# Sorting robot cell for recycling lines

**Who needs it and why**
We sort waste for recycling plants under contract, and build and service our own machines. Hand pickers are hard to find. We need a robot cell that stands over a plant's existing conveyor, recognises unwanted items and drops them beside the belt.

**Targets**
- 45 picks a minute on a belt running at up to 1.22 m/s
- Items up to 1 kg, 400 x 400 mm and 200 mm high: film, card, bottles, cans; mostly under 0.1 kg
- Picks from the belt's full width
- 40 cells a year; a mid-priced machine

**Where it must fit**
- Belt 1,320 mm wide, 890 mm above the floor; conveyor 1,380 mm wide over its side walls, which are 1,030 mm high, have a 40 mm lip turned inward on top, and may be cut and drilled
- The conveyor stays in place during installation
- Room: 3.0 m across the belt, 2.5 m along it, 3.0 m high
- At most 700 kg without the conveyor
- Supply: 240 V single phase, 35 A; air at 6.2 bar, 1,420 litres a minute

**Environment and service**
- Grit, loose film and damp; 5 to 40 °C
- One person removes any service panel: 15 kg at most
- Parts that touch the waste are changed within five minutes, without special tools

**Safety**
- ISO 10218-2
- An emergency stop at each corner, tied into the line's stop circuit
- Opening a service panel stops the machine
- Nobody can reach moving parts

**Our shop and suppliers**
Machining, welding, sheet and tube work, assembly and electrical fitting in house; suppliers for castings, mouldings, printed parts, extrusions, springs, coatings and circuit boards.

**Design reasoning**

**What 45 picks a minute asks**

The longest trip is from the belt's far edge to a chute beside its near edge, about 1.6 m. At 3 m/s and 20 m/s² that takes 1.61/3 + 3/20 = 0.69 s. Lifting a flat item 280 mm at 2.5 m/s and 30 m/s² takes 0.20 s. Two crossings, down and up, 0.07 s of contact and 0.15 s to release make 2.0 s. One picker therefore gives 30 picks a minute from the far edge, and two give 60. I need two.

Side by side, the far picker couldn't reach the chute past the near one. I put them one behind the other, 666 mm apart, each crossing the whole belt. A delta arm would need a round work area over 1.6 m across to cover belt and chute. The belt already brings the items, so two straight axes are enough: across and up.

A third driven axis could follow the belt during contact, but it adds moving mass. Instead the cup hangs on a soft hose. From the hose's middle to the lip is 155 mm, so a 35° bend gives 155 x sin 35° = 89 mm, or 73 ms at 1.22 m/s.

For the cross axis, a screw of 20 mm lead would have to turn at 9,000 rpm, so I use a toothed belt. Carriage, slider and head weigh about 14.4 kg. With 1 kg of payload, 15.4 x 20 = 308 N; with rotor and drag I estimate 400 N. A 750 W motor of 2.4 N m, a 3:1 gearbox and a 40-tooth pulley (200 mm a turn) give 215 N rated and 645 N peak, at up to 3.3 m/s. Over a 2.67 s cycle the effective force is 400 x √(0.6/2.67) = 190 N, so the motor stays within its rating.

The lift moves 3.4 kg plus payload: 4.4 x 39.8 = 175 N, perhaps 250 N with the rotor. Its 400 W motor with a 30-tooth pulley gives 152 N rated and 456 N peak, and has a brake because the slider would otherwise fall when power goes. Belt pull on the gearbox shafts is twice the peak, 1,290 and 910 N, against bearings for 4,000 and 2,800 N.

**Holding film and card**

Fingers can't get under flat film, so I use suction. Crumpled waste leaks and sheds grit, which rules out a small high-vacuum ejector with fine passages. Mine has a straight 20 mm bore and a ring nozzle at each end: the lower one sucks, the upper one blows the item off and clears the bore.

Inside its lip the 80 mm cup measures 75 mm. At 0.15 bar it holds 4,420 mm² x 0.015 = 66 N. One kilogram needs 40 N going up and, with friction of 0.5, 20/0.5 + 10 = 50 N going across. The ring gap is 0.16 mm and should pass about 690 litres a minute, still to be tested. On the 30° cone an axial error of 0.05 mm changes the gap by 0.025 mm, so nose, thread and shoulder are turned in one chucking.

A spring gives the cup 60 mm of travel. The lowest lip position is 40 mm below the belt, which covers errors in measured height. The spring's 35 N keeps the empty 1.25 kg head seated up to 35/1.25 + 9.8 = 38 m/s², above the 30 I use. With 1 kg on the cup it is 35/2.25 + 9.8 = 25 m/s², so the controller stops heavy items at 20.

**A stiff body over an open belt**

Each picker rides on an 80 x 120 mm aluminium extrusion carrying two 20 mm rails. With 141 N at the middle of a 2,120 mm span and I of about 5.5 x 10⁶ mm⁴, it sags 0.07 mm. Both rail seats are milled in one set-up, so the rails lie parallel.

The hardest load is a carriage reaching its end at full speed: ½ x 14.4 x 3.33² = 80 J, 16 J from a drive still pushing, and a few from the rotor. The urethane buffer takes 102 J at 8,200 N. Two 6 mm dowels carry that from stop to beam: 4,100/(6 x 9.4) = 73 MPa on the aluminium, which yields at 170 or more. Dowel holes made apart wouldn't line up, so they are reamed through both pieces together. A spare stop must then be reamed in place.

The belt has to pass beneath, so below the sill only four 65 mm legs resist sway across it. The struck beam lies nearer one long face, which takes 71 % of the blow if the other doesn't help. If the feet held no moment either, its two legs would see 0.71 x 8,200/2 x 1,178/17,900 = 192 MPa, under S235's yield of 235. Both carriages accelerating together move the body about 0.7 mm. Above the sill, a closed welded sheet box would be stiff but blind. I make each long face a truss of 50 mm tube, with a king post and two braces at 41°. The braces leave triangular openings for polycarbonate windows.

Items travel with the cup's lip 20 mm under the sill, at 1,170 mm. Higher up, wide ones would strike it, since its inner face is only 71 mm from the suction tube's axis. The conveyor's wall is cut down to 920 mm at the chute, so a 200 mm item clears it by 50 mm.

The camera sits in a hood 1,180 mm upstream of the body's middle, 1,163 mm above the belt, and needs a 59° view of the belt, or 69° to see the tops of 200 mm items at its edges. The nearer picker gets 0.69 s of warning. From the chute to the far edge and down it needs 0.69 + 0.20 = 0.89 s, so such items must be left to the further picker, which gets 1.24 s. How long recognition takes, and how surely it tells items apart, isn't shown yet and has to be measured.

**Forty a year, built and opened by hand**

At this volume no casting or moulding tool pays. The frame is sawn tube and laser-cut plate, welded, then drilled from jigs so that weld shrinkage doesn't move the skin's threads. Skins are flat laser-cut sheet, with their edges rounded before painting: sharp ones would hold little paint and could cut hands. Brackets are bent sheet or sawn angle, small aluminium parts are milled or turned, and guards, elbows and screens are printed in nylon.

A 3 mm aluminium door weighs 6.6 kg, about 9.5 kg with pane and handles; in steel it would exceed 20 kg. Aluminium shortens the door sensors' range, so their faces stand 1 mm from the skins.

Leads and air reach each carriage through an energy chain. From there two 450 mm air tubes and two sensor leads loop to the head, with slack for 410 mm of lift plus 60 mm of spring. Drives and computer sit in a sealed cabinet with a 350 W cooler, because filter fans would draw in the dust.

Each picker is built on a bench, slid in through an open end and shimmed on its pads. The heads come in from above, then roof, cabinet and doors follow. On site the body is hoisted over the conveyor by four eye bolts, levelled and anchored.

**Check against the brief**

The model that follows doesn't have the changes that are still called for below, and can't be released without them.

- **Rate:** 60 a minute by travel time against 45, the rate for which the cross motors stay within their rating. Both need enough items that the nearer picker can reach in time; to be tested on real waste.
- **Payload:** met by calculation for an item held at its middle, 66 N against 50; the vacuum, and how far 1 kg swings on the soft hose, are to be tested. For a twofold margin, the controller lifts heavy items at 20 and moves them across at 10 m/s²: 30 N each. Nothing weighs an item beforehand, so all but film and single sheets of card count as heavy. Such a pick takes 2.0 + 0.15 + 0.04 = 2.19 s, which still gives 54 a minute.
- **Item size:** the wall's 1,120 mm gap clears the largest item if it is held at its middle and lies within 8° of square to the belt; turned further, a tall one catches the gap's end. So tall items lying askew are missed: may they pass, or must gap, chute and corner openings grow? Carried, that item hangs 80 mm above the belt and can brush others, so the controller must time its crossing by their measured heights. It must be released about 710 mm from the body's middle: further out its edge strikes the corner plates, which begin at 917 mm, and further in it catches the chute's back on the wall. Between them lie 414 mm, enough only within 2° of square: for items turned further the corner plates must be cut back. A stiff 400 mm sheet must tip to leave the chute's 330 mm mouth. To be tested.
- **Belt width:** met. The axis reaches 10 mm past the far edge, but inside the wall's lip the 80 mm cup's centre would stay 50 mm in, and the last 10 mm of the belt would be missed. So the lip is cut off there, over 1,300 mm. The controller now stops the centre 30 mm in: the cup reaches 10 mm past the edge and clears the wall by 10 mm.
- **Room:** missed while the cabinet's door swings, which needs 3.20 m across. With the cabinet shut and before guards are hung, the cell fits, at 2.64 m across, 2.08 m along from chute rim to line box, and 2.72 m high over the tank's relief valve. The door must become two leaves, with the touch screen upright in one: 3.20 - 0.29 = 2.91 m. Their hinges, their latches and the seal between them are to be worked out.
- **Mass:** about 600 kg by estimate against 700, which leaves 100 for guards and the other changes; to be weighed.
- **Standing conveyor:** met only in a tall hall. The feet must pass over the 1,030 mm walls, which lifts the relief valve to 3.75 m; under a 3.0 m ceiling it is missed. The legs need a bolted joint above the walls, sized for the buffers' blow, so the body enters at working height, on long forks under its end ties: slings don't fit under that ceiling. For a tall hall the eye bolts are M16, in 20 mm leg caps: two may have to bear all 600 kg, and at 45° two M12 would hold 480, while two M16 hold 1,000.
- **Electricity:** met; the two breakers total 30 A against 35.
- **Air:** not shown yet; 2 x 690 = 1,380 of 1,420 litres a minute, a thin margin to be tested. A ring gap 0.025 mm too wide would ask about 1,600, so each nozzle's flow must be measured, and its shoulder faced back if it takes too much. The blow gun has to live off the 85 litre tank.
- **Environment:** missed at 40 °C; grit and damp are to be tested. Computer, router and controller give off up to 235 W, leaving 115 W of cooling for drive, supply and braking losses. Braking alone, four stops from 3 m/s in each cycle, may take 4 x ½ x 14.4 x 3²/2.67 = 97 W. The 18 W left are too little for drives and supply, so a larger cooler must be sized from their losses.
- **Panel weight:** met for doors, hatches and end skins, 9.5 kg at most against 15. Missed for the roof, 16.6 kg bare, which has to come off with its tank when a whole head is changed. It needs two separate lids clear of the tank, one for each head; their places between bearers, leads and air unit, and their seals, are to be worked out.
- **Changing worn parts:** cup and screen snap on and off; the time is to be tested.
- **Stops:** met for doors, hatches, end panel, roof, corner plates and leg skins, with four buttons, fourteen panel sensors and a link to the line; missed for the cabinet's door, which has no sensor. Each of its two leaves must get one, and so must the roof's new lids. The panel behind the cabinet needs none, as it comes off only after the cabinet and its leads.
- **Reaching moving parts:** missed as delivered. The underside is open, and the site must hang guards on the 14 threads in each sill. The cell must bring them along, at ISO 13857's distances; their fit within 2.5 m is to be worked out.
- **ISO 10218-2:** to be assessed with those guards fitted.
- **Full-speed strike:** it leaves the buffers almost no reserve and tips the carriage on blocks only 84 mm apart. Their load must be worked out from the carriage's centre of mass before release; then the strike is to be tested.
- **Price:** not costed.

design.py (build123d, millimetres) builds the pieces and their assembly, and ends with product, the parts list, where each made piece names the folder of its shop programs. Part 1 of 5:

FILE: design.py
"""Recycling sorting robot: two belt-driven suction pickers in a trussed body over a plant's conveyor."""

from collections import defaultdict, namedtuple
from contextlib import contextmanager
from math import cos, pi, radians, sin, tan

from build123d import *


# ---------------------------------------------------------------- body
WIDTH, DEPTH, HEIGHT, SILL_Z = 2300, 914, 2200, 1190
SKIN, SEAM = 3, 3
LEG, TUBE, TUBE_R = 65, 50, 6
TUBE_WALL = 4
FRAME_X, FRAME_Y, FRAME_TOP = WIDTH / 2 - SKIN, DEPTH / 2 - SKIN, HEIGHT - SKIN
LEG_X, LEG_Y = FRAME_X - LEG / 2, FRAME_Y - LEG / 2
RAIL_L, TIE_L, BEARER_L = 2 * (FRAME_X - LEG), 2 * (FRAME_Y - LEG), 2 * (FRAME_Y - TUBE)
KING_L = FRAME_TOP - SILL_Z - 2 * TUBE
FOOT, FOOT_T, ANCHOR_AT, ANCHOR_D = 150, 12, 50, 18  # for M16 floor anchors
LEG_BOLT, LEG_BOLT_L = 12, 30  # levelling bolts
LEG_CAP_T, EYE_BOLT = 20, 16  # DIN 580 eye bolts: at 45 degrees two M16 hold 1000 kg
LEG_L = FRAME_TOP - FOOT_T - LEG_CAP_T
GUSSET, GUSSET_T = 160, 8
LOW_TIE_Z, VENT_D = 200, 6

# A broad face: x from the centre seam, y above the sill's underside.
BRACE_ANGLE, BRACE_FOOT = 41, (1055, 22)
SLOPE = tan(radians(BRACE_ANGLE))


def on_brace(x, below=0):
    """The point at x of a line that runs parallel to the brace, so far below its axis."""
    return x, BRACE_FOOT[1] + (BRACE_FOOT[0] - x) * SLOPE - below / cos(radians(BRACE_ANGLE))


BRACE_L = (on_brace(TUBE / 2)[1] - TUBE) / sin(radians(BRACE_ANGLE))
DOOR_BOTTOM, DOOR_TOP = 43, HEIGHT - SILL_Z
CORNER_IN, CORNER_SHOULDER, CORNER_TOP, CORNER_KNEE, CORNER_BOTTOM = 917, 983, 227, -38, -132
WINDOW_X, WINDOW_Y, WINDOW_BELOW, WINDOW_CUT, WINDOW_R = 80, 96, 75, 102, 25
PANE_T, PANE_LAP, PANE_CUT, PANE_HOLE, GASKET_T, GASKET_SET = 6, 35, 143, 7, 1.5, 1.25
WINDOW_SCREW_OUT = 21
WINDOW_SCREWS = [*(on_brace(232 + 166 * k, WINDOW_BELOW - WINDOW_SCREW_OUT) for k in range(4)),
                 *((x, WINDOW_Y - WINDOW_SCREW_OUT) for x in (408, 634)),
                 *((WINDOW_X - WINDOW_SCREW_OUT, y) for y in (365, 588))]
TOP_SCREWS_X, TOP_SCREW_Y, BRACE_SCREWS_X, GUSSET_SCREW = (220, 850), 988, (50, 464, 592), (50, 154)
DOOR_LEG_SCREWS_Y, CORNER_LEG_SCREWS_Y, SILL_SCREWS_X = (288, 722), (-110, 60, 205), (942, BRACE_FOOT[0])
GUARD_NUTS_X = range(185, 816, 105)  # along the sills, for the guards of the site
SPARE_SCREWS = [(747, 460), (747, 416), (791, 400), (660, 412)]  # in the front left door
DOOR_SCREWS = [*((x, TOP_SCREW_Y) for x in TOP_SCREWS_X), *map(on_brace, BRACE_SCREWS_X),
               *((LEG_X, y) for y in DOOR_LEG_SCREWS_Y), GUSSET_SCREW]
CORNER_SCREWS = [*((LEG_X, y) for y in CORNER_LEG_SCREWS_Y), *((x, BRACE_FOOT[1]) for x in SILL_SCREWS_X)]
STOP_AT, PANEL_HOLE = (1047, 185), 22.5  # IEC 60947-5-1 mounting hole
COUPLING_AT, COUPLING_HOLE = (942, -27), 14.5
HANDLE_PITCH, HANDLE_L, HANDLE_H, HANDLE_W = 132, 154, 45, 26
DOOR_HANDLES = [(412, 914, 0), (1052, 632, 90)]  # x, y, angle
SENSOR_X, SENSOR_PITCH, SENSOR_H, SENSOR_BACK = 1010, 22, 18, 22  # a sensor for each door, hatch, end panel, corner plate and leg skin, and for the roof
CORNER_SENSOR_X, ROOF_SENSOR_X = STOP_AT[0] - 12, 950
SENSOR_FACE_D, SENSOR_FRONT, SENSOR_NOSE, SENSOR_GAP = 16, 22, 4, 1  # the skins are aluminium, so its face stands close
SENSOR_IN = SENSOR_FRONT + SENSOR_GAP  # from the skin to the sensor's screws

# An end: x along the belt, y above the floor. Each skin: bottom, top, heights of its screws.
LEG_SKIN, HATCH, END_PANEL = (25, 992, (100, 520, 940)), (995, 1295, (1030, 1270)), (1298, HEIGHT, (1360, 1750, 2110))
HATCH_HANDLES = [(-280, 1165, 0), (280, 1165, 0)]
END_HANDLES = [(-330, 1612, 90), (330, 1612, 90)]

# The roof.
ROOF_SCREWS_X = range(-1000, 1001, 500)
TANK_AT, TANK_D, TANK_L, TANK_DOME, TANK_RISE, TANK_WALL = (395, -150), 380, 860, 105, 255, 3
TANK_FEET, SADDLE_T, TANK_SEAM_ANGLE = (490, 430), 4, 10
TANK_BOLTS = [(TANK_AT[0] + i * TANK_FEET[0] / 2, TANK_AT[1] + j * TANK_FEET[1] / 2) for i in (-1, 1) for j in (-1, 1)]
AIR_POST_AT, AIR_POST, AIR_POST_L, AIR_POST_HOLES = (-490, -240), 40, 265, (90, 220)
AIR_FOOT, AIR_FOOT_PITCH = (60, 160, 8), 120
AIR_FOOT_BOLTS = [(AIR_POST_AT[0], AIR_POST_AT[1] + s * AIR_FOOT_PITCH / 2) for s in (-1, 1)]
AIR_UNIT, AIR_UNIT_RISE = (165, 140, 250), 40
MANIFOLD_AT, MANIFOLD_PITCH, MANIFOLD_HOLE, MANIFOLD_OUTLETS_Y = (965, -150), 80, 40, (-25, 25)
CONDUIT_Y, CONDUIT_RISE, GLAND_HOLE = 140, (150, 70), 40.5
ROOF_GLAND_AT = (-800, CONDUIT_Y)
ROOF_CORD_AT, CORD_HOLE, LEAD_HOLE, GLAND_L = (10, -260), 25.5, 16.5, 28
TEE_L, TEE_BRANCH, TAIL_L, INLET_H = 40, 24, 24, 22
G34, G34_PITCH = 26.44, 1.814  # ISO 228 G3/4

# ---------------------------------------------------------------- picker
# x across the belt, y above the beam's middle, z from the beam's face toward its doors.
BEAM_Y, BEAM_Z = 220, 1300
BEAM_L, BEAM_H, BEAM_D, BEAM_WALL, BEAM_LAND = 2260, 120, 80, 5, 10  # section
PAD, PAD_X, PAD_SCREWS_X, PAD_SCREW_PITCH, PAD_HOLE = (110, 80, 12), 1085, (1045, 1075), 44, 7
SHIM, SHIM_X = (90, 28, 1), 1078  # picked in steps of 0.1, so that the beam lies untwisted
PAD_Z = BEAM_Z - BEAM_H / 2 - SHIM[2] - PAD[2]
SLOT_MOUTH, SLOT_LIP, SLOT_W, SLOT_DEPTH = 8.2, 4, 18, 12  # T-slot 8

Guide = namedtuple("Guide", "rail_w rail_h length screw bore bore_depth block_w block_l height under along across thread seat cap")
CROSS_GUIDE = Guide(20, 17.5, 1960, 5, 9.5, 8.5, 44, 77.5, 30, 4.6, 36, 32, 6, 2, 2.2)  # HGR20 with HGH20CA
LIFT_GUIDE = Guide(15, 15, 640, 4, 7.5, 5.3, 34, 61.4, 28, 4.3, 26, 26, 5, 1, 1.1)  # HGR15 with HGH15CA
RAIL_PITCH, RAIL_END, RAIL_Y, BLOCK_X = 60, 20, 40, 42
SEAT_PLAY, SEAT_RUN_OUT, BLOCK_STEP = 1, 12, 1  # rails and blocks lie on milled seats, each against an edge

Drive = namedtuple("Drive", "size motor_l pilot circle screw shaft shaft_l box_l spigot box_circle out out_l key teeth belt_w span")
CROSS = Drive(80, 115, 70, 90, 6, 19, 35, 110, 60, 70, 20, 40, 6, 40, 25, 2060)  # 750 W servo, size 80 gearbox
LIFT = Drive(60, 140, 50, 70, 5, 14, 30, 84, 40, 52, 14, 35, 5, 30, 16, 565)  # 400 W servo, size 60 gearbox
GEAR_RATIO, SPIGOT_L, RECESS, SHOULDER_L, KEY_L, KEY_TIGHT = 3, 3, 3.5, 4, 22, 0.03  # key seat P9
MOTOR_RATINGS, EFFICIENCY = {"Cross": (2.4, 3000), "Lift": (1.27, 2500)}, 0.95  # N m at the motor, mm/s at the slide
BELT_PITCH, BELT_BACK, BELT_CORD, BELT_OFF = 5, 1.7, 0.57, 16  # HTD 5M; the belt's own teeth are left off
TOOTH_W, TOOTH_DEPTH = 3.2, 2.2
PLATE_T, SEAT_SINK, BLOCK_BORE, BLOCK_SINK, SHAFT_ROOM, MOTOR_FLANGE = 10, 4, 10, 4, 18, 8
CAP_D, CAP_T, AXLE_WASHER_T = 28, 3, 4
PULLEY_X, PULLEY_Y = CROSS.span / 2, 108
DRIVE_PLATE_W, PLATE_SCREW_PITCH, DOWEL_D, DOWEL_L = 90, 44, 6, 20
IDLER_EDGE, IDLER_PLAY, IDLER_SLOT = 35, 5, 9  # from the axle to the plate's edge; its adjustment each way; its slot
BEARING_BORE, BEARING_D, BEARING_W, BEARING_TIGHT = 12, 28, 8, 0.02  # 6001; its outer ring turns, so the seat is N7
CLIP_GROOVE_D, CLIP_GROOVE_W = 29.4, 1.3  # DIN 472 28 x 1.2
TENSIONER_W, TENSIONER_T, TENSIONER_GAP = 24, 12, 7
CROSS_STROKE, LIFT_STROKE, CUP_STROKE = 1720, 410, 60
OVERTRAVEL, SILL_CLEAR = 40, 20  # the cup's lip reaches so far below the plant's belt, and carries its item so far below the sill

Buffer = namedtuple("Buffer", "d length stud stud_l height newtons")
CROSS_BUFFER = Buffer(40, 50, 8, 10, 21, 8200)  # takes 102 J in 25 mm: full speed, with the drive pushing
LIFT_BUFFER = Buffer(25, 40, 6, 12, 13, 3100)  # takes 28 J in 18 mm, likewise
CROSS_STOP, CROSS_STOP_SCREW, CROSS_STOP_DOWEL = (50, 10, 110), 20, 40  # leg, wall, length
STOP_BAR, LIFT_STOP_L, LIFT_STOP_X, LIFT_STOP_PITCH, LIFT_STOP_SINK = 25, 60, 22, 42, (11, 8)
STRIKER_L, STRIKER_PITCH, STRIKERS_Y = 35, 23, (165, 410)  # the blocks that meet the buffers

Nip = namedtuple("Nip", "r length y0 y1 height screw_x screw_l")
NIPS = {"Cross": Nip(37, 62, -26, 26, 27, 50, 35), "Lift": Nip(29, 52, -12, 18, 23, 40, 30)}
PLATE_REACH = 60  # the end plates reach inward under the nip guards

TRAY_L, TRAY_W, TRAY_H, TRAY_WALL, TRAY_Y, TRAY_Z = 1720, 70, 45, 3, 115, -160
TRAY_BRACKETS_X, BRACKET_W, BRACKET_T, BRACKET_PITCH = (-800, 0, 800), 60, 3, 30
CHAIN_END, CHAIN_END_T, CHAIN_END_PITCH, CHAIN_X = (40, 56, 40), 4, 30, -60  # one end lies over the other at half stroke
ARM_X, ARM_Y, ARM_SCREW_Y, ARM_W, ARM_T, ARM_PITCH = -37, 360, 318, 96, 4, 24

CARRIAGE_HALF, CARRIAGE_BOTTOM, CARRIAGE_RIGHT = 85, -80, 70
CARRIAGE_Z, CARRIAGE_STEP_Y = CROSS_GUIDE.height - CROSS_GUIDE.seat - BLOCK_STEP, RAIL_Y + CROSS_GUIDE.block_w / 2
CARRIAGE_WINDOW, CARRIAGE_WINDOWS_X, CARRIAGE_WINDOWS_Y = (56, 135), -44, (485, 640)
LIFT_PULLEY = (-55, 200)
LIFT_IDLER = (LIFT_PULLEY[0], LIFT_PULLEY[1] + LIFT.span)
LIFT_RAIL_Y = 315
MAST, MAST_WALL, MAST_L, MAST_AT, MAST_PITCH = 30, 3, 760, (51, 360), 120
BELT_BRACKET, BELT_BRACKET_PITCH, BELT_BRACKET_SCREW = (80, 40, 120, 10), 50, 17  # length, legs, wall
VALVE_AT, VALVE_PITCH, VALVE_T, VALVE_PORTS, COIL_PLUG = (22, 520), 60, 28, 26, (10, 65)
JUNCTION_AT, JUNCTION_PITCH, JUNCTION_T = (22, 680), 70, 18
CLAMP_T, MILLED_R = 8, 2
Clamp = namedtuple("Clamp", "length y0 y1 channel screw screws")
CROSS_CLAMP = Clamp(70, -25, 25, 29, 4, [(x, y) for x in (-25, 25) for y in (-19.5, 19.5)])
LIFT_CLAMP = Clamp(65, -15, 20, 17.6, 3, [(x, y) for x in (-22, 22) for y in (-11.5, 16)])

SLIDER_W, SLIDER_L, SLIDER_T, SLIDER_Z = 60, 440, 10, LIFT_GUIDE.height - LIFT_GUIDE.seat
SLIDER_BLOCKS_Y, SLIDER_WINDOW_Y = (215, 305), 358
ANCHOR, ANCHOR_PITCH = (18, LIFT_CLAMP.length, SLIDER_Z - 1), 16
ANCHOR_ON_SLIDER = ((ANCHOR[0] - SLIDER_W) / 2, SLIDER_L - ANCHOR[1] / 2)
GUIDE_T, GUIDE_L, GUIDE_PITCH, TUBE_OFF = 20, 62, 46, 39
BUSH_D, BUSH_L, SUCTION_D, SUCTION_PLAY, SUCTION_WALL, SUCTION_L = 34, 15, 30, 0.1, 2.5, 405
CUSHION_D, CUSHION_T, SUPPORT_T = 42, 8, 2.5  # the tube's stops: urethane ring and DIN 988 washer
TUBE_CLIP_T, TUBE_GROOVE_D, TUBE_GROOVE_W = 1.5, 28.6, 1.6  # DIN 471 30 x 1.5
SPRING_D, SPRING_WIRE, SPRING_COILS, SPRING_FITTED, SPRING_FREE = 37, 2.5, 28, 218, 318
SPRING_SEAT_T, SPRING_SEAT_R, HORN_W, HORN_H, HORN_PLAY = 10, 25, 9, 8, 0.5
CUSHIONS = ((GUIDE_T, 1), (-CUP_STROKE, -1))  # above the slider's foot: the face that meets the lower guide, and the side its circlip is on
SPRING_SEAT_Y = GUIDE_T + CUSHION_T + SUPPORT_T + TUBE_CLIP_T
GUIDES_Y = (GUIDE_T / 2, SPRING_SEAT_Y + SPRING_SEAT_T + SPRING_FITTED + GUIDE_T / 2)
SUCTION_END = -100  # the tube's lower end, from the slider's foot
THROAT_D, SOCKET_DEPTH = 20, 20
EJECTOR_D, EJECTOR_L, PLENUM_D, PLENUM_Z, CONE_D, CONE_ANGLE = 50, 104, 38, 18, 32, 30  # inside
RING_GAP, NOZZLE_PLAY, PORT_Z, AIR_FITTING_L = 0.16, 0.06, 27.5, 22
G14, G14_PITCH = 13.16, 1.337  # ISO 7 Rp1/4: the fittings' taper threads seal in it
NOZZLE_D, NOZZLE_L, NOZZLE_SPIGOT, NOZZLE_NECK_D, SENSOR_PORT_Z = 44, 34, 17, 27, 7
NOZZLE_THREAD, NOZZLE_PITCH, NOZZLE_THREAD_L, RELIEF_W = 40, 1, 8, 2  # M40 x 1
O_RING, O_GROOVE_D, O_GROOVE_W, O_GROOVE_Z = (35, 1.5), 35.7, 2, -14
ELBOW_REACH, ELBOW_R, ELBOW_BORE, ELBOW_PLAY, ELBOW_DROP = 70, 20, 22, 0.4, 30
BAG_D, BAG_L, BAG_NECK = 60, 180, 25
HOSE_D, HOSE_L, HOSE_GRIP, HOSE_BEND, HOSE_CLIP_W, FERRULE_T = 38, 170, 25, 35, 9, 0.8
FITTING_AF, FITTING_L, LEDGE_Z, NECK_D, NECK_L, BARB_D = 40, 10, 6, 25, 16, 27
CUP_D, CUP_L, SCREEN_PLAY, SCREEN_BARB, SCREEN_SLIT = 80, 60, 0.2, 0.6, 6
FITTING_Y = SUCTION_END + HOSE_GRIP - HOSE_L - FITTING_L
POSES = {"front": (-270, 75), "rear": (-450, 390)}  # each carriage along its own beam; its slider above the lowest

# ---------------------------------------------------------------- cabinet
# x toward the front face, y above its middle, z out from its back.
CAB_W, CAB_H, CAB_D, CAB_BOX_D, CAB_DOOR_D, CAB_T, CAB_Z = 600, 970, 250, 225, 21, 1.5, 1785
CAB_RAIL, CAB_RIM, SEAL_W, SEAL_T = (50, 30, 4), 25, 12, 4
CAB_RAILS_Z = END_PANEL[2][::2]
CAB_BOLTS = [(x, z - CAB_Z) for x in (-240, 240) for z in CAB_RAILS_Z]
BACKPLATE, SPACER_D, SPACER_L, WELD_STUD_L = (530, 900, 3), 20, 12, 30
BACKPLATE_STUDS = [(x, y) for x in (-245, 245) for y in (-400, 400)]
COOLER, COOLER_AT, COOLER_SCREWS, COOLER_PORT, COOLER_PORTS_Y = (165, 395, 150), (128, 287), (120, 320), 90, (-90, 90)
CAB_HANDLE_AT, HOOK_AT = (125, -152), (150, -3)  # on the front side: z, y
VENT, VENT_CUT, VENTS_Y, VENT_Z, VENT_PITCH = 116, 88, (-400, 400), 140, 102
CAB_GLAND_Z, CAB_CORDS_X = 60, (200, -225, 40)  # mains, hood, the line's stop circuit
LEAD_THROUGH_L, LEAD_THROUGH_Y, LEAD_THROUGHS_X = 45, 175, (BEAM_Y + TRAY_Z, -BEAM_Y - TRAY_Z)  # into the body, over the trays
# A picker's bundle: diameter and place of its valve lead, then of the motor and encoder leads of lift and cross axis
STRANDS = [(7, Vector(0, 0, 0)), (8, Vector(7, 10, 0)), (6, Vector(-7, -10, 0)), (8, Vector(-10, 0, 10)), (6, Vector(10, 0, -10))]
COIL = (-1150, -497, 1150), 30, 22, 5  # the blow gun's hose: top of its axis, radius, pitch, turns
HINGES_Y, HINGE_D, HINGE_L, HINGE_PIN_L, DOOR_SWING = (-350, 350), 12, 40, 40.5, 135
DOOR_INSET = 5  # the door's edge meets the middle of the seal
EARTH_LOOP_DROP, SCREEN_LOOP = 40, Vector(265, -390, 170)  # slack beside the hinges, for the door's whole swing
HINGE_AT = (CAB_W / 2 + 7, CAB_BOX_D - 3)
LATCHES, LATCH_L, CAM_L, CAM_T, CAM_SQUARE = [(-255, -345), (-255, 345)], 18, 34, 3, 8
SCREEN, SCREEN_AT, SCREEN_CUT, SCREEN_SCREWS = (280, 210), (80, -330), (240, 170), (262, 192)
RESET_AT, SWITCH_DEPTH = (80, -180), 42
DIN_RAILS_Y, DIN_L, DIN_SCREWS_X, DIN_H, END_CLAMP_W = (60, -130), 460, (-222, 222), 7.5, 8  # EN 60715 TH35
# Units on the backplate: width, height, depth, places
SCREWED_UNITS = {"Servo drive": (48, 160, 170, [(x, 310) for x in (95, 25, -25, -95)]),
                 "Braking resistor": (40, 160, 60, [(-190, 310)]),
                 "Line filter": (60, 160, 70, [(175, 310)]),
                 "Vision computer": (220, 140, 110, [(-90, -330)])}
# Units on the rails: width, height, depth, rail, places along it
CLIPPED_UNITS = {"Isolator": (54, 84, 70, 0, [180]), "Breaker": (36, 84, 70, 0, [135]), "Control breaker": (36, 84, 70, 0, [99]),
                 "Contactor": (45, 84, 90, 0, [15, -30]), "Safety relay": (45, 100, 115, 0, [-75]),
                 "Power supply": (85, 110, 125, 0, [-160]), "Terminal strip": (110, 60, 60, 1, [130]),
                 "Motion controller": (150, 100, 90, 1, [0]), "Router": (50, 100, 100, 1, [-160])}
BOARD, BOARD_AT, BOARD_HOLES, STANDOFF_D, STANDOFF_L = (100, 70, 1.6), (110, -310), (90, 60), 4.2, 12
BOARD_PLUGS = [(28, 27), (-20, 27), (20, -27), (-20, -27)]  # supply, controller, front picker, rear picker
STUD_L, STUD_COLLAR, FRAME_STUD_X, BOX_STUD_AT, DOOR_STUD_AT = 13, 3, 100, (-350, 100), (245, -220)  # earth studs
PANEL_Z = CAB_T + STUD_COLLAR + SPACER_L + BACKPLATE[2]
UNIT_EAR, UNIT_EAR_T = 16, 4
EARTH_BAR, EARTH_AT, EARTH_WAYS, EARTH_PITCH = (14, 180, 12), (235, -270), 11, 16

# ---------------------------------------------------------------- conveyor, chute and hood
CONVEYOR_X, CONVEYOR_W, CONVEYOR_Y, CONVEYOR_WALL = 190, 1380, (-1100, 1700), 10
WALL_Z, PLANT_BELT_W, PLANT_BELT_Z, PLANT_BELT_T, DRUM_D = (700, 1030), 1320, 890, 8, 160
CHUTE_W, CHUTE_OUT, CHUTE_MOUTH, CHUTE_H, CHUTE_COLLAR, CHUTE_T, CHUTE_Z = 1200, 560, 330, 590, 190, 3, 1000
CHUTE_GAP_W, CHUTE_GAP_Z, CHUTE_RIM = 1120, 920, (35, 15)  # the conveyor's wall and the chute's back are cut down where items cross
LIP_GAP_W = 1300  # the far wall loses its lip here, so that the cups cover the belt's edge
CHUTE_BOLTS = [(x, y) for x in (-520, 0, 520) for y in (-140, -240)]
HOOD_Y, HOOD_Z, HOOD_L, HOOD_W, HOOD_H, HOOD_SIDE, HOOD_CROWN, HOOD_T = 1180, 1940, 1700, 280, 240, 140, 100, 2
HOOD_END_SCREW = (0, 220)
PROFILE_W, PROFILE_T, PROFILE_WALL, CORE_D, BAR_SINK_D, BAR_SINK = 80, 40, 8, 6.8, 14, 13
POST_PLATE, POST_PLATE_Z, POST_PLATE_BOLTS, POST_BOLT_PITCH = (160, 220, 10), 880, (120, 170), 140
POST_X = CONVEYOR_W / 2 + POST_PLATE[2] + PROFILE_T / 2
POST_ANGLE, POST_ANGLE_Y = (40, 36, 5), -40  # leg, width, wall
POST_BOTTOM, BAR_Z = 600, HOOD_Z + HOOD_H - HOOD_T - PROFILE_T
BAR_L, HOOD_SCREWS_X = 2 * POST_X + PROFILE_T, (120, 620)
LAMP, LAMP_Y, LAMP_STRAP, LAMP_STRAPS_X, STRAP_PITCH = (1300, 30, 20), 62, (50, 150, 3), (-450, 450), 26
CAMERA, CAMERA_L, CAMERA_BASE, CAMERA_BRACKET_X, CAMERA_DROP, CAMERA_PITCH = 44, 88, 66, -62, 50, 20
# The encoder reaches through the right wall, and its wheel rides on the clean inner face of the return run
ENCODER_Y, ENCODER_Z, ENCODER_PITCH, ENCODER_WHEEL_D, ENCODER_ARM = 810, 820, 60, 64, 110
ENCODER_WINDOW, ENCODER_WINDOW_AT, ENCODER_PLATE, ENCODER_PLATE_BOLTS = (200, 134), (50, 38), (260, 160, 6), (230, 100)
CONVEYOR_LEG, CONVEYOR_LEGS_Y = (60, 80), (-810, 1410)
LINE_BOX, LINE_BOX_Z, LINE_BOX_PITCH = (70, 110, 55), 300, 130
SPARE_COIL = (-600, 1125, 480), 180, 14, 2  # the line cable's spare length: centre, radius, pitch, turns

# ---------------------------------------------------------------- threads
PITCH = {3: 0.5, 4: 0.7, 5: 0.8, 6: 1, 8: 1.25, 12: 1.75}
SKIN_HOLE = 10  # for M8; the frame's threads are drilled from jigs after welding
NUT_D, NUT_HEAD_D, NUT_L, NUT_THREAD = 11, 12, 15, 9  # rivet nut M8, as set
CLINCH_D = 6.4  # self-clinching nut M5
ACCESS = {6: 12, 8: 16}  # lets a screw's head through a tube's outer wall
CLEAR = {3: 3.4, 4: 4.5, 5: 5.5, 6: 6.6, 8: 9, 12: 14, 16: 17.5}
WASHER = {4: 0.8, 5: 1.2, 8: 1.6}
CAP_HEAD = {3: (5.5, 2.5), 4: (7, 3), 5: (8.5, 4), 6: (10, 5), 8: (13, 6)}  # ISO 4762: head, key
BUTTON_HEAD = {4: (7.6, 2.2, 2.5), 5: (9.5, 2.75, 3), 6: (10.5, 3.3, 4), 8: (14, 4.4, 5)}  # ISO 7380: head, height, key

X, Y, Z = Vector(1, 0, 0), Vector(0, 1, 0), Vector(0, 0, 1)
CUT = Mode.SUBTRACT
ON_BASE = (Align.CENTER, Align.CENTER, Align.MIN)


# ================================================================ features
def at(x=0, y=0, z=0, up=Z, along=None):
    """A place whose z axis is up and whose x axis is along."""
    return Plane((x, y, z), x_dir=along or (Y if abs(up.X) > 0.9 else X - up * up.X), z_dir=up).location


def grid(dx, dy, centre=(0, 0)):
    """The corners of a rectangle, or the ends of a line."""
    return sorted({(centre[0] + i * dx / 2, centre[1] + j * dy / 2) for i in (-1, 1) for j in (-1, 1)})


def circle4(d, centre=(0, 0)):
    return grid(d * cos(pi / 4), d * cos(pi / 4), centre)


def both(values):
    return [s * v for v in values for s in (-1, 1)]


def level(points, z):
    return [(x, y, z) for x, y in points]


def heading(angle):
    return Vector(cos(radians(angle)), sin(radians(angle)), 0)


def outline(points, radius=0):
    """A polygon; a point's third number is the radius of that corner."""
    with BuildSketch() as sketch:
        with BuildLine():
            Polyline([p[:2] for p in points], close=True)
        make_face()
        for p in points:
            if r := p[2] if len(p) > 2 else radius:
                fillet(sketch.vertices().sort_by_distance((*p[:2], 0))[0], r)
    return sketch.sketch


def oblong(w, h, radius=0, centre=(0, 0)):
    a, b, c, d = grid(w, h, centre)
    return outline([a, c, d, b], radius)


def strip(points, t):
    """The section of bent sheet: the metal lies left of the line, and the inside radius is one thickness."""
    ways = [(Vector(b) - Vector(a)).normalized() for a, b in zip(points, points[1:])]
    near, far = [], []
    for p, a, b in zip(points, ways[:1] + ways, ways + ways[-1:]):
        q, turn = Vector(p) + Z.cross(a + b) * (t / (1 + a.dot(b))), a.cross(b).Z
        radii = (0, 0) if abs(turn) < 1e-6 else (2 * t, t) if turn > 0 else (t, 2 * t)
        near.append((*p, radii[0]))
        far.append((q.X, q.Y, radii[1]))
    return outline(near + far[::-1])


def prism(sketch, start, end, plane=Plane.XY, mode=Mode.ADD):
    extrude(plane.offset(start) * sketch, end - start, dir=plane.z_dir, mode=mode)


def block(x0, x1, y0, y1, z0, z1, mode=Mode.ADD):
    with Locations((x0, y0, z0)):
        Box(x1 - x0, y1 - y0, z1 - z0, align=Align.MIN, mode=mode)


def rods(points, d, length, way=Z, mode=Mode.ADD):
    with Locations(*[at(*p, up=way) for p in points]):
        Cylinder(d / 2, length, align=ON_BASE, mode=mode)


def holes(points, d, depth, way=Z):
    rods(points, d, depth, way, CUT)


def blind_holes(points, d, depth, way):
    """They end in the drill's point."""
    holes(points, d, depth, way)
    with Locations(*[at(*p, up=way) * Pos(0, 0, depth) for p in points]):
        Cone(d / 2, 0, 0.3 * d, align=ON_BASE, mode=CUT)


def blind_taps(points, d, depth, way):
    """Threads of that depth, with the tap drill three pitches deeper."""
    holes(points, d, depth, way)
    blind_holes(points, d - PITCH[d], depth + 3 * PITCH[d], way)


def slots(points, length, w, z0, z1, angle=0):
    with BuildSketch() as sketch:
        with Locations(*points):
            SlotOverall(length, w, rotation=angle)
    prism(sketch.sketch, z0, z1, mode=CUT)


def hexagon(flats, z0, z1, plane=Plane.XY, mode=Mode.ADD):
    with BuildSketch() as sketch:
        RegularPolygon(flats / 2, 6, major_radius=False)
    prism(sketch.sketch, z0, z1, plane, mode)


def spin(profile, mode=Mode.ADD):
    """Revolves (radius, z) points about the z axis."""
    revolve(Plane.XZ * outline(profile), Axis.Z, mode=mode)


def box_tube(w, h, wall, length):
    prism(oblong(w, h, TUBE_R), 0, length)
    prism(oblong(w - 2 * wall, h - 2 * wall, TUBE_R - wall), 0, length, mode=CUT)


def angle_section(w, h, wall):
    return outline([(0, 0), (w, 0), (w, wall), (wall, wall), (wall, h), (0, h)])


def channel_section(w, h, wall):
    half = [(w / 2, 0), (w / 2, h), (w / 2 - wall, h), (w / 2 - wall, wall)]
    return outline(half + [(-x, y) for x, y in half[::-1]])


def t_slot():
    """A slot that opens at the origin and lies toward -y."""
    half = [(SLOT_MOUTH / 2, 1), (SLOT_MOUTH / 2, -SLOT_LIP), (SLOT_W / 2, -SLOT_LIP), (SLOT_W / 2, -7), (4, -SLOT_DEPTH)]
    return outline([(-x, y) for x, y in half] + half[::-1], 0.5)


def pan(w, h, depth, t):
    """A sheet with four edges bent up, and a relief at each corner."""
    # The corner seams and reliefs are then welded shut; they are drawn open
    for span, length, plane in ((w, h, Plane.XZ), (h, w, Plane.YZ)):
        section = strip([(-span / 2, depth), (-span / 2, 0), (span / 2, 0), (span / 2, depth)], t)
        prism(section, 2 * t - length / 2, length / 2 - 2 * t, plane)


def handle_screws(handles):
    return [tuple(Vector(x, y) + heading(a) * s)[:2] for x, y, a in handles for s in both([HANDLE_PITCH / 2])]


def rail_holes(guide):
    reach = guide.length // 2 - RAIL_END
    return range(-reach, reach + 1, RAIL_PITCH)


def rail_seat(guide):
    """Length and width of the groove that a rail lies in."""
    return guide.length + 2 * SEAT_RUN_OUT, guide.rail_w + SEAT_PLAY


def pulley_r(drive):
    """Over the teeth, where the belt lies."""
    return drive.teeth * BELT_PITCH / (2 * pi) - BELT_CORD


BELT_LOW = PULLEY_Y - pulley_r(CROSS) - BELT_BACK
SLIDER_LOW = PLANT_BELT_Z - OVERTRAVEL + CUP_L - FITTING_Y - BEAM_Z
CARRY_HEIGHT = SILL_Z - SILL_CLEAR - PLANT_BELT_Z + OVERTRAVEL  # items 250 high clear the wall; higher up the empty cup is parked
CROSS_STOP_X = CROSS_STROKE / 2 + CARRIAGE_HALF + CROSS_BUFFER.length
LIFT_STOP_OFF = STRIKER_L / 2 + LIFT_BUFFER.length + STOP_BAR / 2
LIFT_STOPS_Y = (SLIDER_LOW + STRIKERS_Y[0] - LIFT_STOP_OFF, SLIDER_LOW + LIFT_STROKE + STRIKERS_Y[1] + LIFT_STOP_OFF)
MAST_SCREWS = [k * MAST_PITCH for k in range(-3, 4)]
ROOF_SCREWS = [(x, y) for x in ROOF_SCREWS_X for y in both([FRAME_Y - TUBE / 2])]
SET_SCREW_ANGLES = (30, 150, 270)

# The rivet nuts' seats in each tube: places, and the way in.
NUT_SEATS = {
    **{name: [([(0, -LEG / 2, SILL_Z + y - FOOT_T) for y in DOOR_LEG_SCREWS_Y + CORNER_LEG_SCREWS_Y], Y),
              ([(side * LEG / 2, 0, z - FOOT_T) for skin in (LEG_SKIN, HATCH, END_PANEL) for z in skin[2]], X * -side)]
       for name, side in (("Leg right", 1), ("Leg left", -1))},
    "Sill": [([(TUBE / 2, TUBE / 2 - BRACE_FOOT[1], RAIL_L / 2 + x) for x in both([*SILL_SCREWS_X, *GUARD_NUTS_X])], -X)],
    "Top rail": [([(TUBE / 2, FRAME_TOP - TUBE / 2 - SILL_Z - TOP_SCREW_Y, RAIL_L / 2 + x) for x in both(TOP_SCREWS_X)], -X),
                 ([(0, -TUBE / 2, RAIL_L / 2 + x) for x in ROOF_SCREWS_X], Y)],
    "Brace": [([(0, side * TUBE / 2, (x - TUBE / 2) / cos(radians(BRACE_ANGLE))) for x in BRACE_SCREWS_X], Y * -side) for side in (-1, 1)],
    "Roof bearer": [([(TUBE / 2, 0, BEARER_L / 2 + y) for y in sorted({y for _, y in TANK_BOLTS + AIR_FOOT_BOLTS})], -X)],
    "Cabinet rail": [([(0, CAB_RAIL[1] / 2, FRAME_Y + x) for x in sorted({x for x, _ in CAB_BOLTS})], -Y)]}


def nut_seats(name):
    for points, way in NUT_SEATS[name]:
        with Locations(*[at(*p, up=-way) for p in points]):
            CounterSinkHole(NUT_D / 2, NUT_HEAD_D / 2, TUBE_WALL, 90)


# ================================================================ frame
def make_leg_right():
    with BuildPart() as leg:
        box_tube(LEG, LEG, TUBE_WALL, LEG_L)
        nut_seats("Leg right")
    return leg.part


def make_leg_left():
    with BuildPart() as leg:
        mirror(make_leg_right(), Plane.YZ)
    return leg.part


LEVELLING_BOLTS = [(ANCHOR_AT, -ANCHOR_AT), (-ANCHOR_AT, ANCHOR_AT)]


def make_foot():
    with BuildPart() as foot:
        prism(oblong(FOOT, FOOT, 10), 0, FOOT_T)
        holes([(ANCHOR_AT, ANCHOR_AT), (-ANCHOR_AT, -ANCHOR_AT)], ANCHOR_D, FOOT_T)
        holes(LEVELLING_BOLTS, LEG_BOLT, FOOT_T)
    return foot.part


def make_leg_cap():
    """Takes an eye bolt for hoisting; a plain bolt then shuts the thread."""
    with BuildPart() as cap:
        prism(oblong(LEG, LEG, TUBE_R), 0, LEG_CAP_T)
        holes([(0, 0)], EYE_BOLT, LEG_CAP_T)
    return cap.part


def vented_tube(length):
    with BuildPart() as tube:
        box_tube(TUBE, TUBE, TUBE_WALL, length)
        holes([(-TUBE / 2, 0, length / 2)], VENT_D, TUBE_WALL, X)
    return tube.part


def make_sill():
    """Lies along z; x points out of the face and y down."""
    with BuildPart() as sill:
        add(vented_tube(RAIL_L))
        nut_seats("Sill")
        holes([(TUBE / 2 - SENSOR_IN, TUBE / 2, RAIL_L / 2 + x) for x in both(CORNER_SENSOR_X + s for s in both([SENSOR_PITCH / 2]))], 4, TUBE_WALL, -Y)
    return sill.part


def make_top_rail():
    with BuildPart() as rail:
        box_tube(TUBE, TUBE, TUBE_WALL, RAIL_L)
        nut_seats("Top rail")
        holes([(TUBE / 2 - SENSOR_IN, TUBE / 2, RAIL_L / 2 + x) for x in both(SENSOR_X + s for s in both([SENSOR_PITCH / 2]))], 4, TUBE_WALL, -Y)
        # For the roof's sensor, which hangs on the rear rail
        holes([(-TUBE / 2, SENSOR_IN - TUBE / 2, RAIL_L / 2 - ROOF_SENSOR_X + x) for x in both([SENSOR_PITCH / 2])], 4, TUBE_WALL, X)
    return rail.part


def make_king_post():
    return vented_tube(KING_L)


def make_end_tie():
    """The threads for a door sensor lie nearer to its outer face, +x; they also vent it."""
    with BuildPart() as tie:
        box_tube(TUBE, TUBE, TUBE_WALL, TIE_L)
        holes([(TUBE / 2 - SENSOR_IN, TUBE / 2, TIE_L / 2 + x) for x in both([SENSOR_PITCH / 2])], 4, TUBE_WALL, -Y)
    return tie.part


def make_brace():
    """Runs along z from the king post to the sill. Drilled in both walls, so that it serves either hand."""
    with BuildPart() as brace:
        prism(oblong(TUBE, TUBE, TUBE_R), -TUBE, BRACE_L + TUBE)
        prism(oblong(TUBE - 2 * TUBE_WALL, TUBE - 2 * TUBE_WALL, TUBE_R - TUBE_WALL), -TUBE, BRACE_L + TUBE, mode=CUT)
        split(bisect_by=Plane((0, 0, 0), z_dir=(SLOPE, 0, 1)))
        split(bisect_by=Plane((0, 0, BRACE_L), z_dir=(1 / SLOPE, 0, -1)))
        holes([(-TUBE / 2, 0, BRACE_L / 2)], VENT_D, TUBE_WALL, X)
        nut_seats("Brace")
    return brace.part


def make_gusset():
    with BuildPart() as gusset:
        prism(outline([(10, 0), (GUSSET - 10, 0), (GUSSET - 10, 10), (10, GUSSET - 10), (0, GUSSET - 10), (0, 10)]), 0, GUSSET_T)
        holes([(GUSSET_SCREW[0] - TUBE / 2, GUSSET_SCREW[1] - TUBE)], 8, GUSSET_T)
    return gusset.part


def make_roof_bearer():
    with BuildPart() as bearer:
        add(vented_tube(BEARER_L))
        nut_seats("Roof bearer")
    return bearer.part


def make_beam_pad():
    with BuildPart() as pad:
        prism(oblong(*PAD[:2], 6), 0, PAD[2])
        holes([(x - PAD_X, y) for x in PAD_SCREWS_X for y in both([PAD_SCREW_PITCH / 2])], PAD_HOLE, PAD[2])
    return pad.part


def make_beam_shim():
    with BuildPart() as shim:
        prism(oblong(*SHIM[:2], 3), 0, SHIM[2])
        holes([(x - SHIM_X, 0) for x in PAD_SCREWS_X], PAD_HOLE, SHIM[2])
    return shim.part


# ================================================================ skin
# Every laser-cut edge of a skin is rounded before painting
def window_outline(lap, cut, radius):
    """The window's edge, moved outward by lap; cut is the corner that clears the gusset."""
    x, y = WINDOW_X - lap, WINDOW_Y - lap
    peak = on_brace(x, WINDOW_BELOW - lap)
    return outline([(x, y + cut), (x + cut, y), (x + (peak[1] - y) / SLOPE, y), peak], radius)


def make_door():
    """Flat, so that it serves either hand when turned over."""
    with BuildPart() as door:
        prism(outline([(SEAM / 2, DOOR_BOTTOM), (CORNER_IN - SEAM, DOOR_BOTTOM), (CORNER_SHOULDER - 2, CORNER_TOP + SEAM, 12),
                       (WIDTH / 2, CORNER_TOP + SEAM), (WIDTH / 2, DOOR_TOP), (SEAM / 2, DOOR_TOP)], 3), 0, SKIN)
        prism(window_outline(0, WINDOW_CUT, WINDOW_R), 0, SKIN, mode=CUT)
        holes(DOOR_SCREWS, SKIN_HOLE, SKIN)
        holes(WINDOW_SCREWS, CLEAR[5], SKIN)
        holes(handle_screws(DOOR_HANDLES), CLEAR[6], SKIN)
    return door.part


def make_front_left_door():
    with BuildPart() as door:
        add(make_door())
        holes(SPARE_SCREWS, CLEAR[5], SKIN)
    return door.part


def make_window():
    with BuildPart() as pane:
        prism(window_outline(PANE_LAP, PANE_CUT, WINDOW_R + PANE_LAP), 0, PANE_T)
        holes(WINDOW_SCREWS, PANE_HOLE, PANE_T)
    return pane.part


def make_window_gasket():
    with BuildPart() as gasket:
        prism(window_outline(PANE_LAP, PANE_CUT, WINDOW_R + PANE_LAP), 0, GASKET_T)
        prism(window_outline(2, WINDOW_CUT, WINDOW_R), 0, GASKET_T, mode=CUT)
        holes(WINDOW_SCREWS, PANE_HOLE, GASKET_T)
    return gasket.part


def make_corner_plate():
    with BuildPart() as plate:
        prism(outline([(CORNER_IN, CORNER_KNEE), (RAIL_L / 2, CORNER_BOTTOM), (WIDTH / 2, CORNER_BOTTOM, 3),
                       (WIDTH / 2, CORNER_TOP, 3), (CORNER_SHOULDER, CORNER_TOP), (CORNER_IN, DOOR_BOTTOM)], 10), 0, SKIN)
        holes(CORNER_SCREWS, SKIN_HOLE, SKIN)
        holes([STOP_AT], PANEL_HOLE, SKIN)
        holes([COUPLING_AT], COUPLING_HOLE, SKIN)
    return plate.part


def skin_screws(heights):
    return [(x, z) for x in both([LEG_Y]) for z in heights]


def end_skin(bottom, top, heights, handles=()):
    with BuildPart() as skin:
        prism(oblong(2 * (FRAME_Y - SEAM), top - bottom, 3, (0, (top - bottom) / 2)), 0, SKIN)
        holes([(x, z - bottom) for x, z in skin_screws(heights)], SKIN_HOLE, SKIN)
        if handles:
            holes([(x, z - bottom) for x, z in handle_screws(handles)], CLEAR[6], SKIN)
    return skin.part


def make_leg_skin():
    return end_skin(*LEG_SKIN)


def make_hatch():
    return end_skin(*HATCH, HATCH_HANDLES)


def make_end_panel():
    return end_skin(*END_PANEL, END_HANDLES)


def make_cabinet_panel():
    with BuildPart() as panel:
        add(end_skin(*END_PANEL))
        holes([(x, CAB_Z + LEAD_THROUGH_Y - END_PANEL[0]) for x in LEAD_THROUGHS_X], GLAND_HOLE, SKIN)
    return panel.part


def make_roof():
    with BuildPart() as roof:
        prism(oblong(2 * (FRAME_X - SEAM), 2 * (FRAME_Y - SEAM), 3), 0, SKIN)
        holes(grid(2 * LEG_X, 2 * LEG_Y), CLEAR[EYE_BOLT], SKIN)
        holes(ROOF_SCREWS + TANK_BOLTS + AIR_FOOT_BOLTS, SKIN_HOLE, SKIN)
        holes([ROOF_GLAND_AT], GLAND_HOLE, SKIN)
        holes([ROOF_CORD_AT], CORD_HOLE, SKIN)
        holes([MANIFOLD_AT], MANIFOLD_HOLE, SKIN)
        holes(grid(0, MANIFOLD_PITCH, MANIFOLD_AT), CLEAR[6], SKIN)
    return roof.part


def make_handle():
    """Bow handle with a dimpled grip and two M6 inserts."""
    out, inner = HANDLE_L / 2, HANDLE_PITCH - HANDLE_L / 2
    with BuildPart() as handle:
        prism(outline([(-out, 0), (-inner, 0), (3 - inner, HANDLE_H - 14, 14), (inner - 3, HANDLE_H - 14, 14), (inner, 0), (out, 0),
                       (out - 4, HANDLE_H, 30), (4 - out, HANDLE_H, 30)]), -HANDLE_W / 2, HANDLE_W / 2, Plane.XZ)
        fillet([e for f in handle.faces().filter_by(Axis.Y) for e in f.edges() if e.center().Z > 1], 5)
        with Locations((0, 0, HANDLE_H)):
            with GridLocations(11, 8, 8, 2):
                Cylinder(3, 2, mode=CUT)
        holes(grid(HANDLE_PITCH, 0), 6, 12)
    return handle.part


def make_stop_switch():
    """One-piece panel switch: collar, M22 barrel and two contacts."""
    with BuildPart() as switch:
        spin([(0, -SWITCH_DEPTH), (10, -SWITCH_DEPTH), (10, -16), (11, -16), (11, 0), (15, 0), (15, 10), (6, 10), (6, 2), (0, 2)])
    return switch.part


def make_stop_button():
    with BuildPart() as button:
        spin([(0, 2), (6, 2), (6, 15), (20, 15, 1), (20, 28, 5), (0, 30)])
    return button.part


def make_reset_button():
    with BuildPart() as button:
        spin([(0, 2), (6, 2), (6, 13), (12, 13), (12, 17, 2), (0, 17)])
    return button.part


def make_stop_guard():
    with BuildPart() as guard:
        prism(oblong(88, 78, 34), 0, 30)
        prism(oblong(70, 62, 27), 2, 30, mode=CUT)
        fillet(guard.edges().group_by(Axis.Z)[-1], 3)
        holes([(0, 0)], PANEL_HOLE, 2)
    return guard.part


def make_door_sensor():
    """Inductive safety switch that senses its door."""
    with BuildPart() as sensor:
        prism(oblong(36, 40, 3, (0, 2)), 0, SENSOR_H)
        rods([(0, -SENSOR_FRONT, SENSOR_H / 2)], SENSOR_FACE_D, SENSOR_NOSE, Y)
        holes(grid(SENSOR_PITCH, 0), CLEAR[4], SENSOR_H)
    return sensor.part


# ================================================================ air supply
def make_tank():
    """Welded receiver with dished ends, two saddles and four G3/4 sockets."""
    r, barrel = TANK_D / 2, TANK_L / 2 - TANK_DOME
    axis = Axis((0, 0, TANK_RISE), X)
    with BuildPart() as tank:
        for x in both([TANK_FEET[0] / 2]):
            prism(oblong(56, TANK_FEET[1] + 40, 6, (x, 0)), 0, SADDLE_T)
            prism(outline([(-185, 0), (185, 0), (165, 110), (-165, 110)]), x - 28, x + 28, Plane.YZ)
            prism(outline([(-180, SADDLE_T), (180, SADDLE_T), (162, 106), (-162, 106)]), x - 28, x + 28, Plane.YZ, CUT)
        for side in (-1, 1):
            rods([(side * (barrel - 4), 0, TANK_RISE)], TANK_D + 4, 8, X * side)
            rods([(side * (TANK_L / 2 - 8), 0, TANK_RISE)], 40, 22, X * side)
            rods([(0, 0, TANK_RISE + side * (r - 8))], 40, 20, Z * side)
        seam = heading(TANK_SEAM_ANGLE) * (r - 2)
        rods([(4 - barrel, seam.X, TANK_RISE + seam.Y)], 7, 2 * barrel - 8, X)
        for wall, mode in ((0, Mode.ADD), (TANK_WALL, CUT)):
            with BuildSketch(Plane.XY.offset(TANK_RISE)):
                Rectangle(2 * barrel, 2 * (r - wall))
                with Locations(*grid(2 * barrel, 0)):
                    Ellipse(TANK_DOME - wall, r - wall)
                split(bisect_by=Plane.XZ)
            revolve(axis=axis, mode=mode)
        holes([(-TANK_L, 0, TANK_RISE)], G34, 2 * TANK_L, X)
        holes([(0, 0, 10)], G34, 2 * TANK_D)
        slots(grid(*TANK_FEET), 2 * SKIN_HOLE, SKIN_HOLE, 0, SADDLE_T)
    return tank.part


def make_hose_tail():
    with BuildPart() as tail:
        spin([(0, -12), (G34 / 2, -12), (G34 / 2, 0), (10, 0), (10, TAIL_L), (0, TAIL_L)])
        hexagon(32, 0, 9)
        holes([(0, 0, -12)], 16, TAIL_L + 12)
    return tail.part


def make_tank_tee():
    """G3/4, with a push-in socket for the 14 mm supply in line and one for the blow gun's 10 mm tube toward -x."""
    with BuildPart() as tee:
        spin([(0, -12), (G34 / 2, -12), (G34 / 2, 0), (12, 0), (12, TEE_L), (0, TEE_L)])
        hexagon(32, 0, 9)
        rods([(0, 0, TEE_L / 2)], 17, TEE_BRANCH, -X)
        holes([(0, 0, -12)], 12, TEE_L + 12)
        holes([(0, 0, TEE_L / 2)], 8, TEE_BRANCH, -X)
    return tee.part


def make_relief_valve():
    with BuildPart() as valve:
        spin([(0, -12), (G34 / 2, -12), (G34 / 2, 0), (12, 0), (12, 48), (5, 52), (5, 58), (9, 58), (9, 64), (0, 64)])
        hexagon(32, 0, 10)
        holes([(-12, 0, 24)], 8, 24, X)
    return valve.part

def make_drain_cock():
    with BuildPart() as cock:
        spin([(0, -12), (G34 / 2, -12), (G34 / 2, 0), (7, 0), (7, 26), (0, 26)])
        hexagon(32, 0, 9)
        block(-20, 20, -2, 2, 16, 26)
    return cock.part


def make_air_post():
    with BuildPart() as post:
        box_tube(AIR_POST, AIR_POST, TUBE_WALL, AIR_POST_L)
        holes([(-AIR_POST / 2, 0, z) for z in AIR_POST_HOLES], CLEAR[6], TUBE_WALL, X)
        holes([(AIR_POST / 2, 0, z) for z in AIR_POST_HOLES], ACCESS[6], TUBE_WALL, -X)
    return post.part


def make_air_post_foot():
    with BuildPart() as foot:
        prism(oblong(*AIR_FOOT[:2], 6), 0, AIR_FOOT[2])
        holes(grid(0, AIR_FOOT_PITCH), CLEAR[8], AIR_FOOT[2])
    return foot.part


def make_air_unit():
    """Twin housings with shut-off, separator, filter, regulator and pressure switch; the post lies against x = 0."""
    w, d, h = AIR_UNIT
    with BuildPart() as unit:
        for x in (-w / 4 + 1, -3 * w / 4 - 1):
            prism(oblong(w / 2 - 2, d, 8, (x, -30)), AIR_UNIT_RISE, AIR_UNIT_RISE + h)
            prism(oblong(w / 2 - 22, h - 56, 5, (x, AIR_UNIT_RISE + h / 2 + 12)), d / 2 + 28, d / 2 + 30, Plane.XZ, CUT)
            rods([(x, -60, AIR_UNIT_RISE + h)], 36, 14)
            rods([(x, -60, AIR_UNIT_RISE)], 26, 22, -Z)
            rods([(x, d / 2 - 30, AIR_POST_HOLES[1])], 30, 16, Y)
        block(-w + 10, -10, -80, 20, AIR_UNIT_RISE + 4, AIR_UNIT_RISE + h - 4)
        holes([(0, 0, z) for z in AIR_POST_HOLES], 6, 14, -X)
    return unit.part


def make_manifold():
    """Dump valve with two outlets; it hangs under the roof, and its inlet stands through it."""
    with BuildPart() as manifold:
        prism(oblong(60, 110, 4), -45, 0)
        rods([(0, 0)], MANIFOLD_HOLE - 2, INLET_H)
        holes([(0, 0, INLET_H)], G34, 14, -Z)
        rods([(0, y, -45) for y in MANIFOLD_OUTLETS_Y], 20, 12, -Z)
        block(30, 70, -16, 16, -40, -8)
        holes(grid(0, MANIFOLD_PITCH), 6, 12, -Z)
    return manifold.part


def make_air_coupling():
    """Bulkhead elbow with a quick coupling that hangs from it."""
    with BuildPart() as coupling:
        rods([(0, 0, -16)], 14, 16)
        hexagon(22, 0, 8)
        rods([(0, 0, 8)], 20, 24)
        for y, d, length in ((0, 16, 115), (-22, 24, 14), (-44, 26, 32), (-84, 20, 12)):
            rods([(0, y, 21)], d, length, -Y)
    return coupling.part


def make_gun_hook():
    """Pot magnet with a peg."""
    with BuildPart() as hook:
        spin([(0, 0), (34, 0), (34, 9, 4), (4, 9), (4, 74), (7, 76), (7, 80, 2), (0, 80)])
    return hook.part


def make_blow_gun():
    """Hangs by its eye, which is at the origin."""
    with BuildPart() as gun:
        rods([(0, 0, -3)], 26, 6)
        rods([(0, -11)], 6, 55, -Y)
        prism(outline([(-7, -60), (-16, -120), (12, -215), (36, -208), (16, -125), (7, -60)], 4), -10, 10)
        prism(outline([(4, -92), (40, -175), (45, -172), (10, -84)], 1), -6, 6)
        rods([(24, -208)], 14, 32, -Y)
        holes([(0, 0, -3)], 16, 6)
    return gun.part


# ================================================================ picker: beam and cross drive
def beam_section():
    """x across the beam's depth, y up; thick lands lie under the rails and over the pads."""
    w, h = BEAM_D / 2, BEAM_H / 2
    half = [(w - SLOT_DEPTH - 4, BEAM_WALL / 2), (w - SLOT_DEPTH - 4, 7), (w - 9, 14), (w - BEAM_WALL, 14), (w - BEAM_WALL, RAIL_Y - 12),
            (w - BEAM_LAND, RAIL_Y - 8), (w - BEAM_LAND, h - BEAM_LAND), (15, h - BEAM_LAND), (10, h - BEAM_WALL)]
    void, slot = outline(half + [(-x, y) for x, y in half[::-1]], 1.5), t_slot()
    with BuildSketch() as section:
        RectangleRounded(BEAM_D, BEAM_H, 3)
        with Locations(Rot(0, 0, 0), Rot(0, 0, 180)):
            add(void, mode=CUT)
        with Locations(Pos(w, 0) * Rot(0, 0, -90), Pos(-w, 0) * Rot(0, 0, 90)):
            add(slot, mode=CUT)
    return section.sketch


def beam_taps():
    """Places, size and direction of the threads for rails, stops, end plates, tray brackets and pads."""
    face = BEAM_D / 2
    return [([(x, y, face) for y in both([RAIL_Y]) for x in rail_holes(CROSS_GUIDE)], CROSS_GUIDE.screw, -Z),
            (level(grid(2 * (CROSS_STOP_X + CROSS_STOP_SCREW), 2 * RAIL_Y), face), 8, -Z),
            ([(*p, -face) for x in both([PULLEY_X]) for p in grid(PLATE_SCREW_PITCH, 2 * RAIL_Y, (x, 0))], 6, Z),
            ([(*p, -face) for x in TRAY_BRACKETS_X for p in grid(BRACKET_PITCH, 0, (x, -RAIL_Y))], 6, Z),
            ([(x, -BEAM_H / 2, z) for x in both(PAD_SCREWS_X) for z in both([PAD_SCREW_PITCH / 2])], 6, Y)]


BEAM_DOWELS = [(level(grid(0, 2 * RAIL_Y, (-PULLEY_X, 0)), -BEAM_D / 2), Z),
               (level(grid(2 * (CROSS_STOP_X + CROSS_STOP_DOWEL), 2 * RAIL_Y), BEAM_D / 2), -Z)]
BEAM_SEATS = grid(0, 2 * RAIL_Y, (0, SEAT_PLAY / 2))


def make_beam():
    """Along x, about its middle; the rails lie on +z, against the lower edges of two seats that are milled in one set-up."""
    with BuildPart() as beam:
        prism(beam_section(), -BEAM_L / 2, BEAM_L / 2, Plane.ZY)
        for points, d, way in beam_taps():
            holes(points, d, BEAM_LAND, way)
        for points, way in BEAM_DOWELS:
            holes(points, DOWEL_D, BEAM_LAND, way)
        slots(BEAM_SEATS, *rail_seat(CROSS_GUIDE), BEAM_D / 2 - CROSS_GUIDE.seat, BEAM_D / 2)
    return beam.part


def rail_section(guide, play=0):
    w, h = guide.rail_w / 2 + play, guide.rail_h
    half = [(w, 0), (w, h - 11), (w - 2.5, h - 8.5), (w - 2.5, h - 6.5), (w, h - 4), (w, h - 1 + play), (w - 1, h + play)]
    return outline(half + [(-x, y) for x, y in half[::-1]])


def guide_rail(guide):
    with BuildPart() as rail:
        prism(rail_section(guide), -guide.length / 2, guide.length / 2, Plane.YZ)
        with Locations(*[(x, 0, guide.rail_h) for x in rail_holes(guide)]):
            CounterBoreHole(CLEAR[guide.screw] / 2, guide.bore / 2, guide.bore_depth, guide.rail_h)
    return rail.part


def rail_cap(guide):
    """Shuts a screw's counterbore flush, so that no grit gets under the blocks' seals."""
    with BuildPart() as cap:
        rods([(0, 0)], guide.bore + 0.06, guide.cap, -Z)
    return cap.part


def guide_block(guide):
    with BuildPart() as runner:
        prism(oblong(guide.block_l - 24, guide.block_w), guide.under, guide.height)
        prism(oblong(guide.block_l, guide.block_w - 2, 2), guide.under, guide.height - 1)
        prism(rail_section(guide, 0.03), -guide.block_l, guide.block_l, Plane.YZ, CUT)
        holes(level(grid(guide.along, guide.across), guide.height), guide.screw, guide.thread, -Z)
    return runner.part


def gearbox_seat(drive, centre):
    """In a plate: the recess for the gearbox's spigot behind, and its four sunk screws in front."""
    holes([centre], drive.spigot, RECESS)
    holes([centre], drive.out + SHAFT_ROOM, PLATE_T)
    with Locations(*level(circle4(drive.box_circle, centre), PLATE_T)):
        CounterBoreHole(CLEAR[drive.screw] / 2, (drive.screw + 5) / 2, SEAT_SINK, PLATE_T)


def make_drive_plate():
    with BuildPart() as plate:
        half = DRIVE_PLATE_W / 2
        prism(outline([(-half, 2 - BEAM_H / 2, 5), (PLATE_REACH, 2 - BEAM_H / 2, 5), (PLATE_REACH, PULLEY_Y + half), (-half, PULLEY_Y + half)], 20), 0, PLATE_T)
        gearbox_seat(CROSS, (0, PULLEY_Y))
        holes([(x, PULLEY_Y + y) for x, y in nip_screws("Cross")], 4, PLATE_T)
        holes(grid(PLATE_SCREW_PITCH, 2 * RAIL_Y), CLEAR[6], PLATE_T)
        holes(grid(0, 2 * RAIL_Y), DOWEL_D, PLATE_T)
    return plate.part


def make_idler_plate():
    with BuildPart() as plate:
        low, high = 2 - BEAM_H / 2, PULLEY_Y + 28
        prism(outline([(-PLATE_REACH, low), (IDLER_EDGE, low), (IDLER_EDGE, high), (-PLATE_REACH, high)], 5), 0, PLATE_T)
        holes([(-x, PULLEY_Y + y) for x, y in nip_screws("Cross")], 4, PLATE_T)
        slots([(0, PULLEY_Y)], IDLER_SLOT + 2 * IDLER_PLAY, IDLER_SLOT, 0, PLATE_T)
        holes(grid(PLATE_SCREW_PITCH, 2 * RAIL_Y), CLEAR[6], PLATE_T)
    return plate.part


def motor_plugs(drive):
    """The mouths of the power and the encoder socket."""
    return [(0, drive.size / 2 + 16, z - drive.motor_l) for z in (55, 16)]
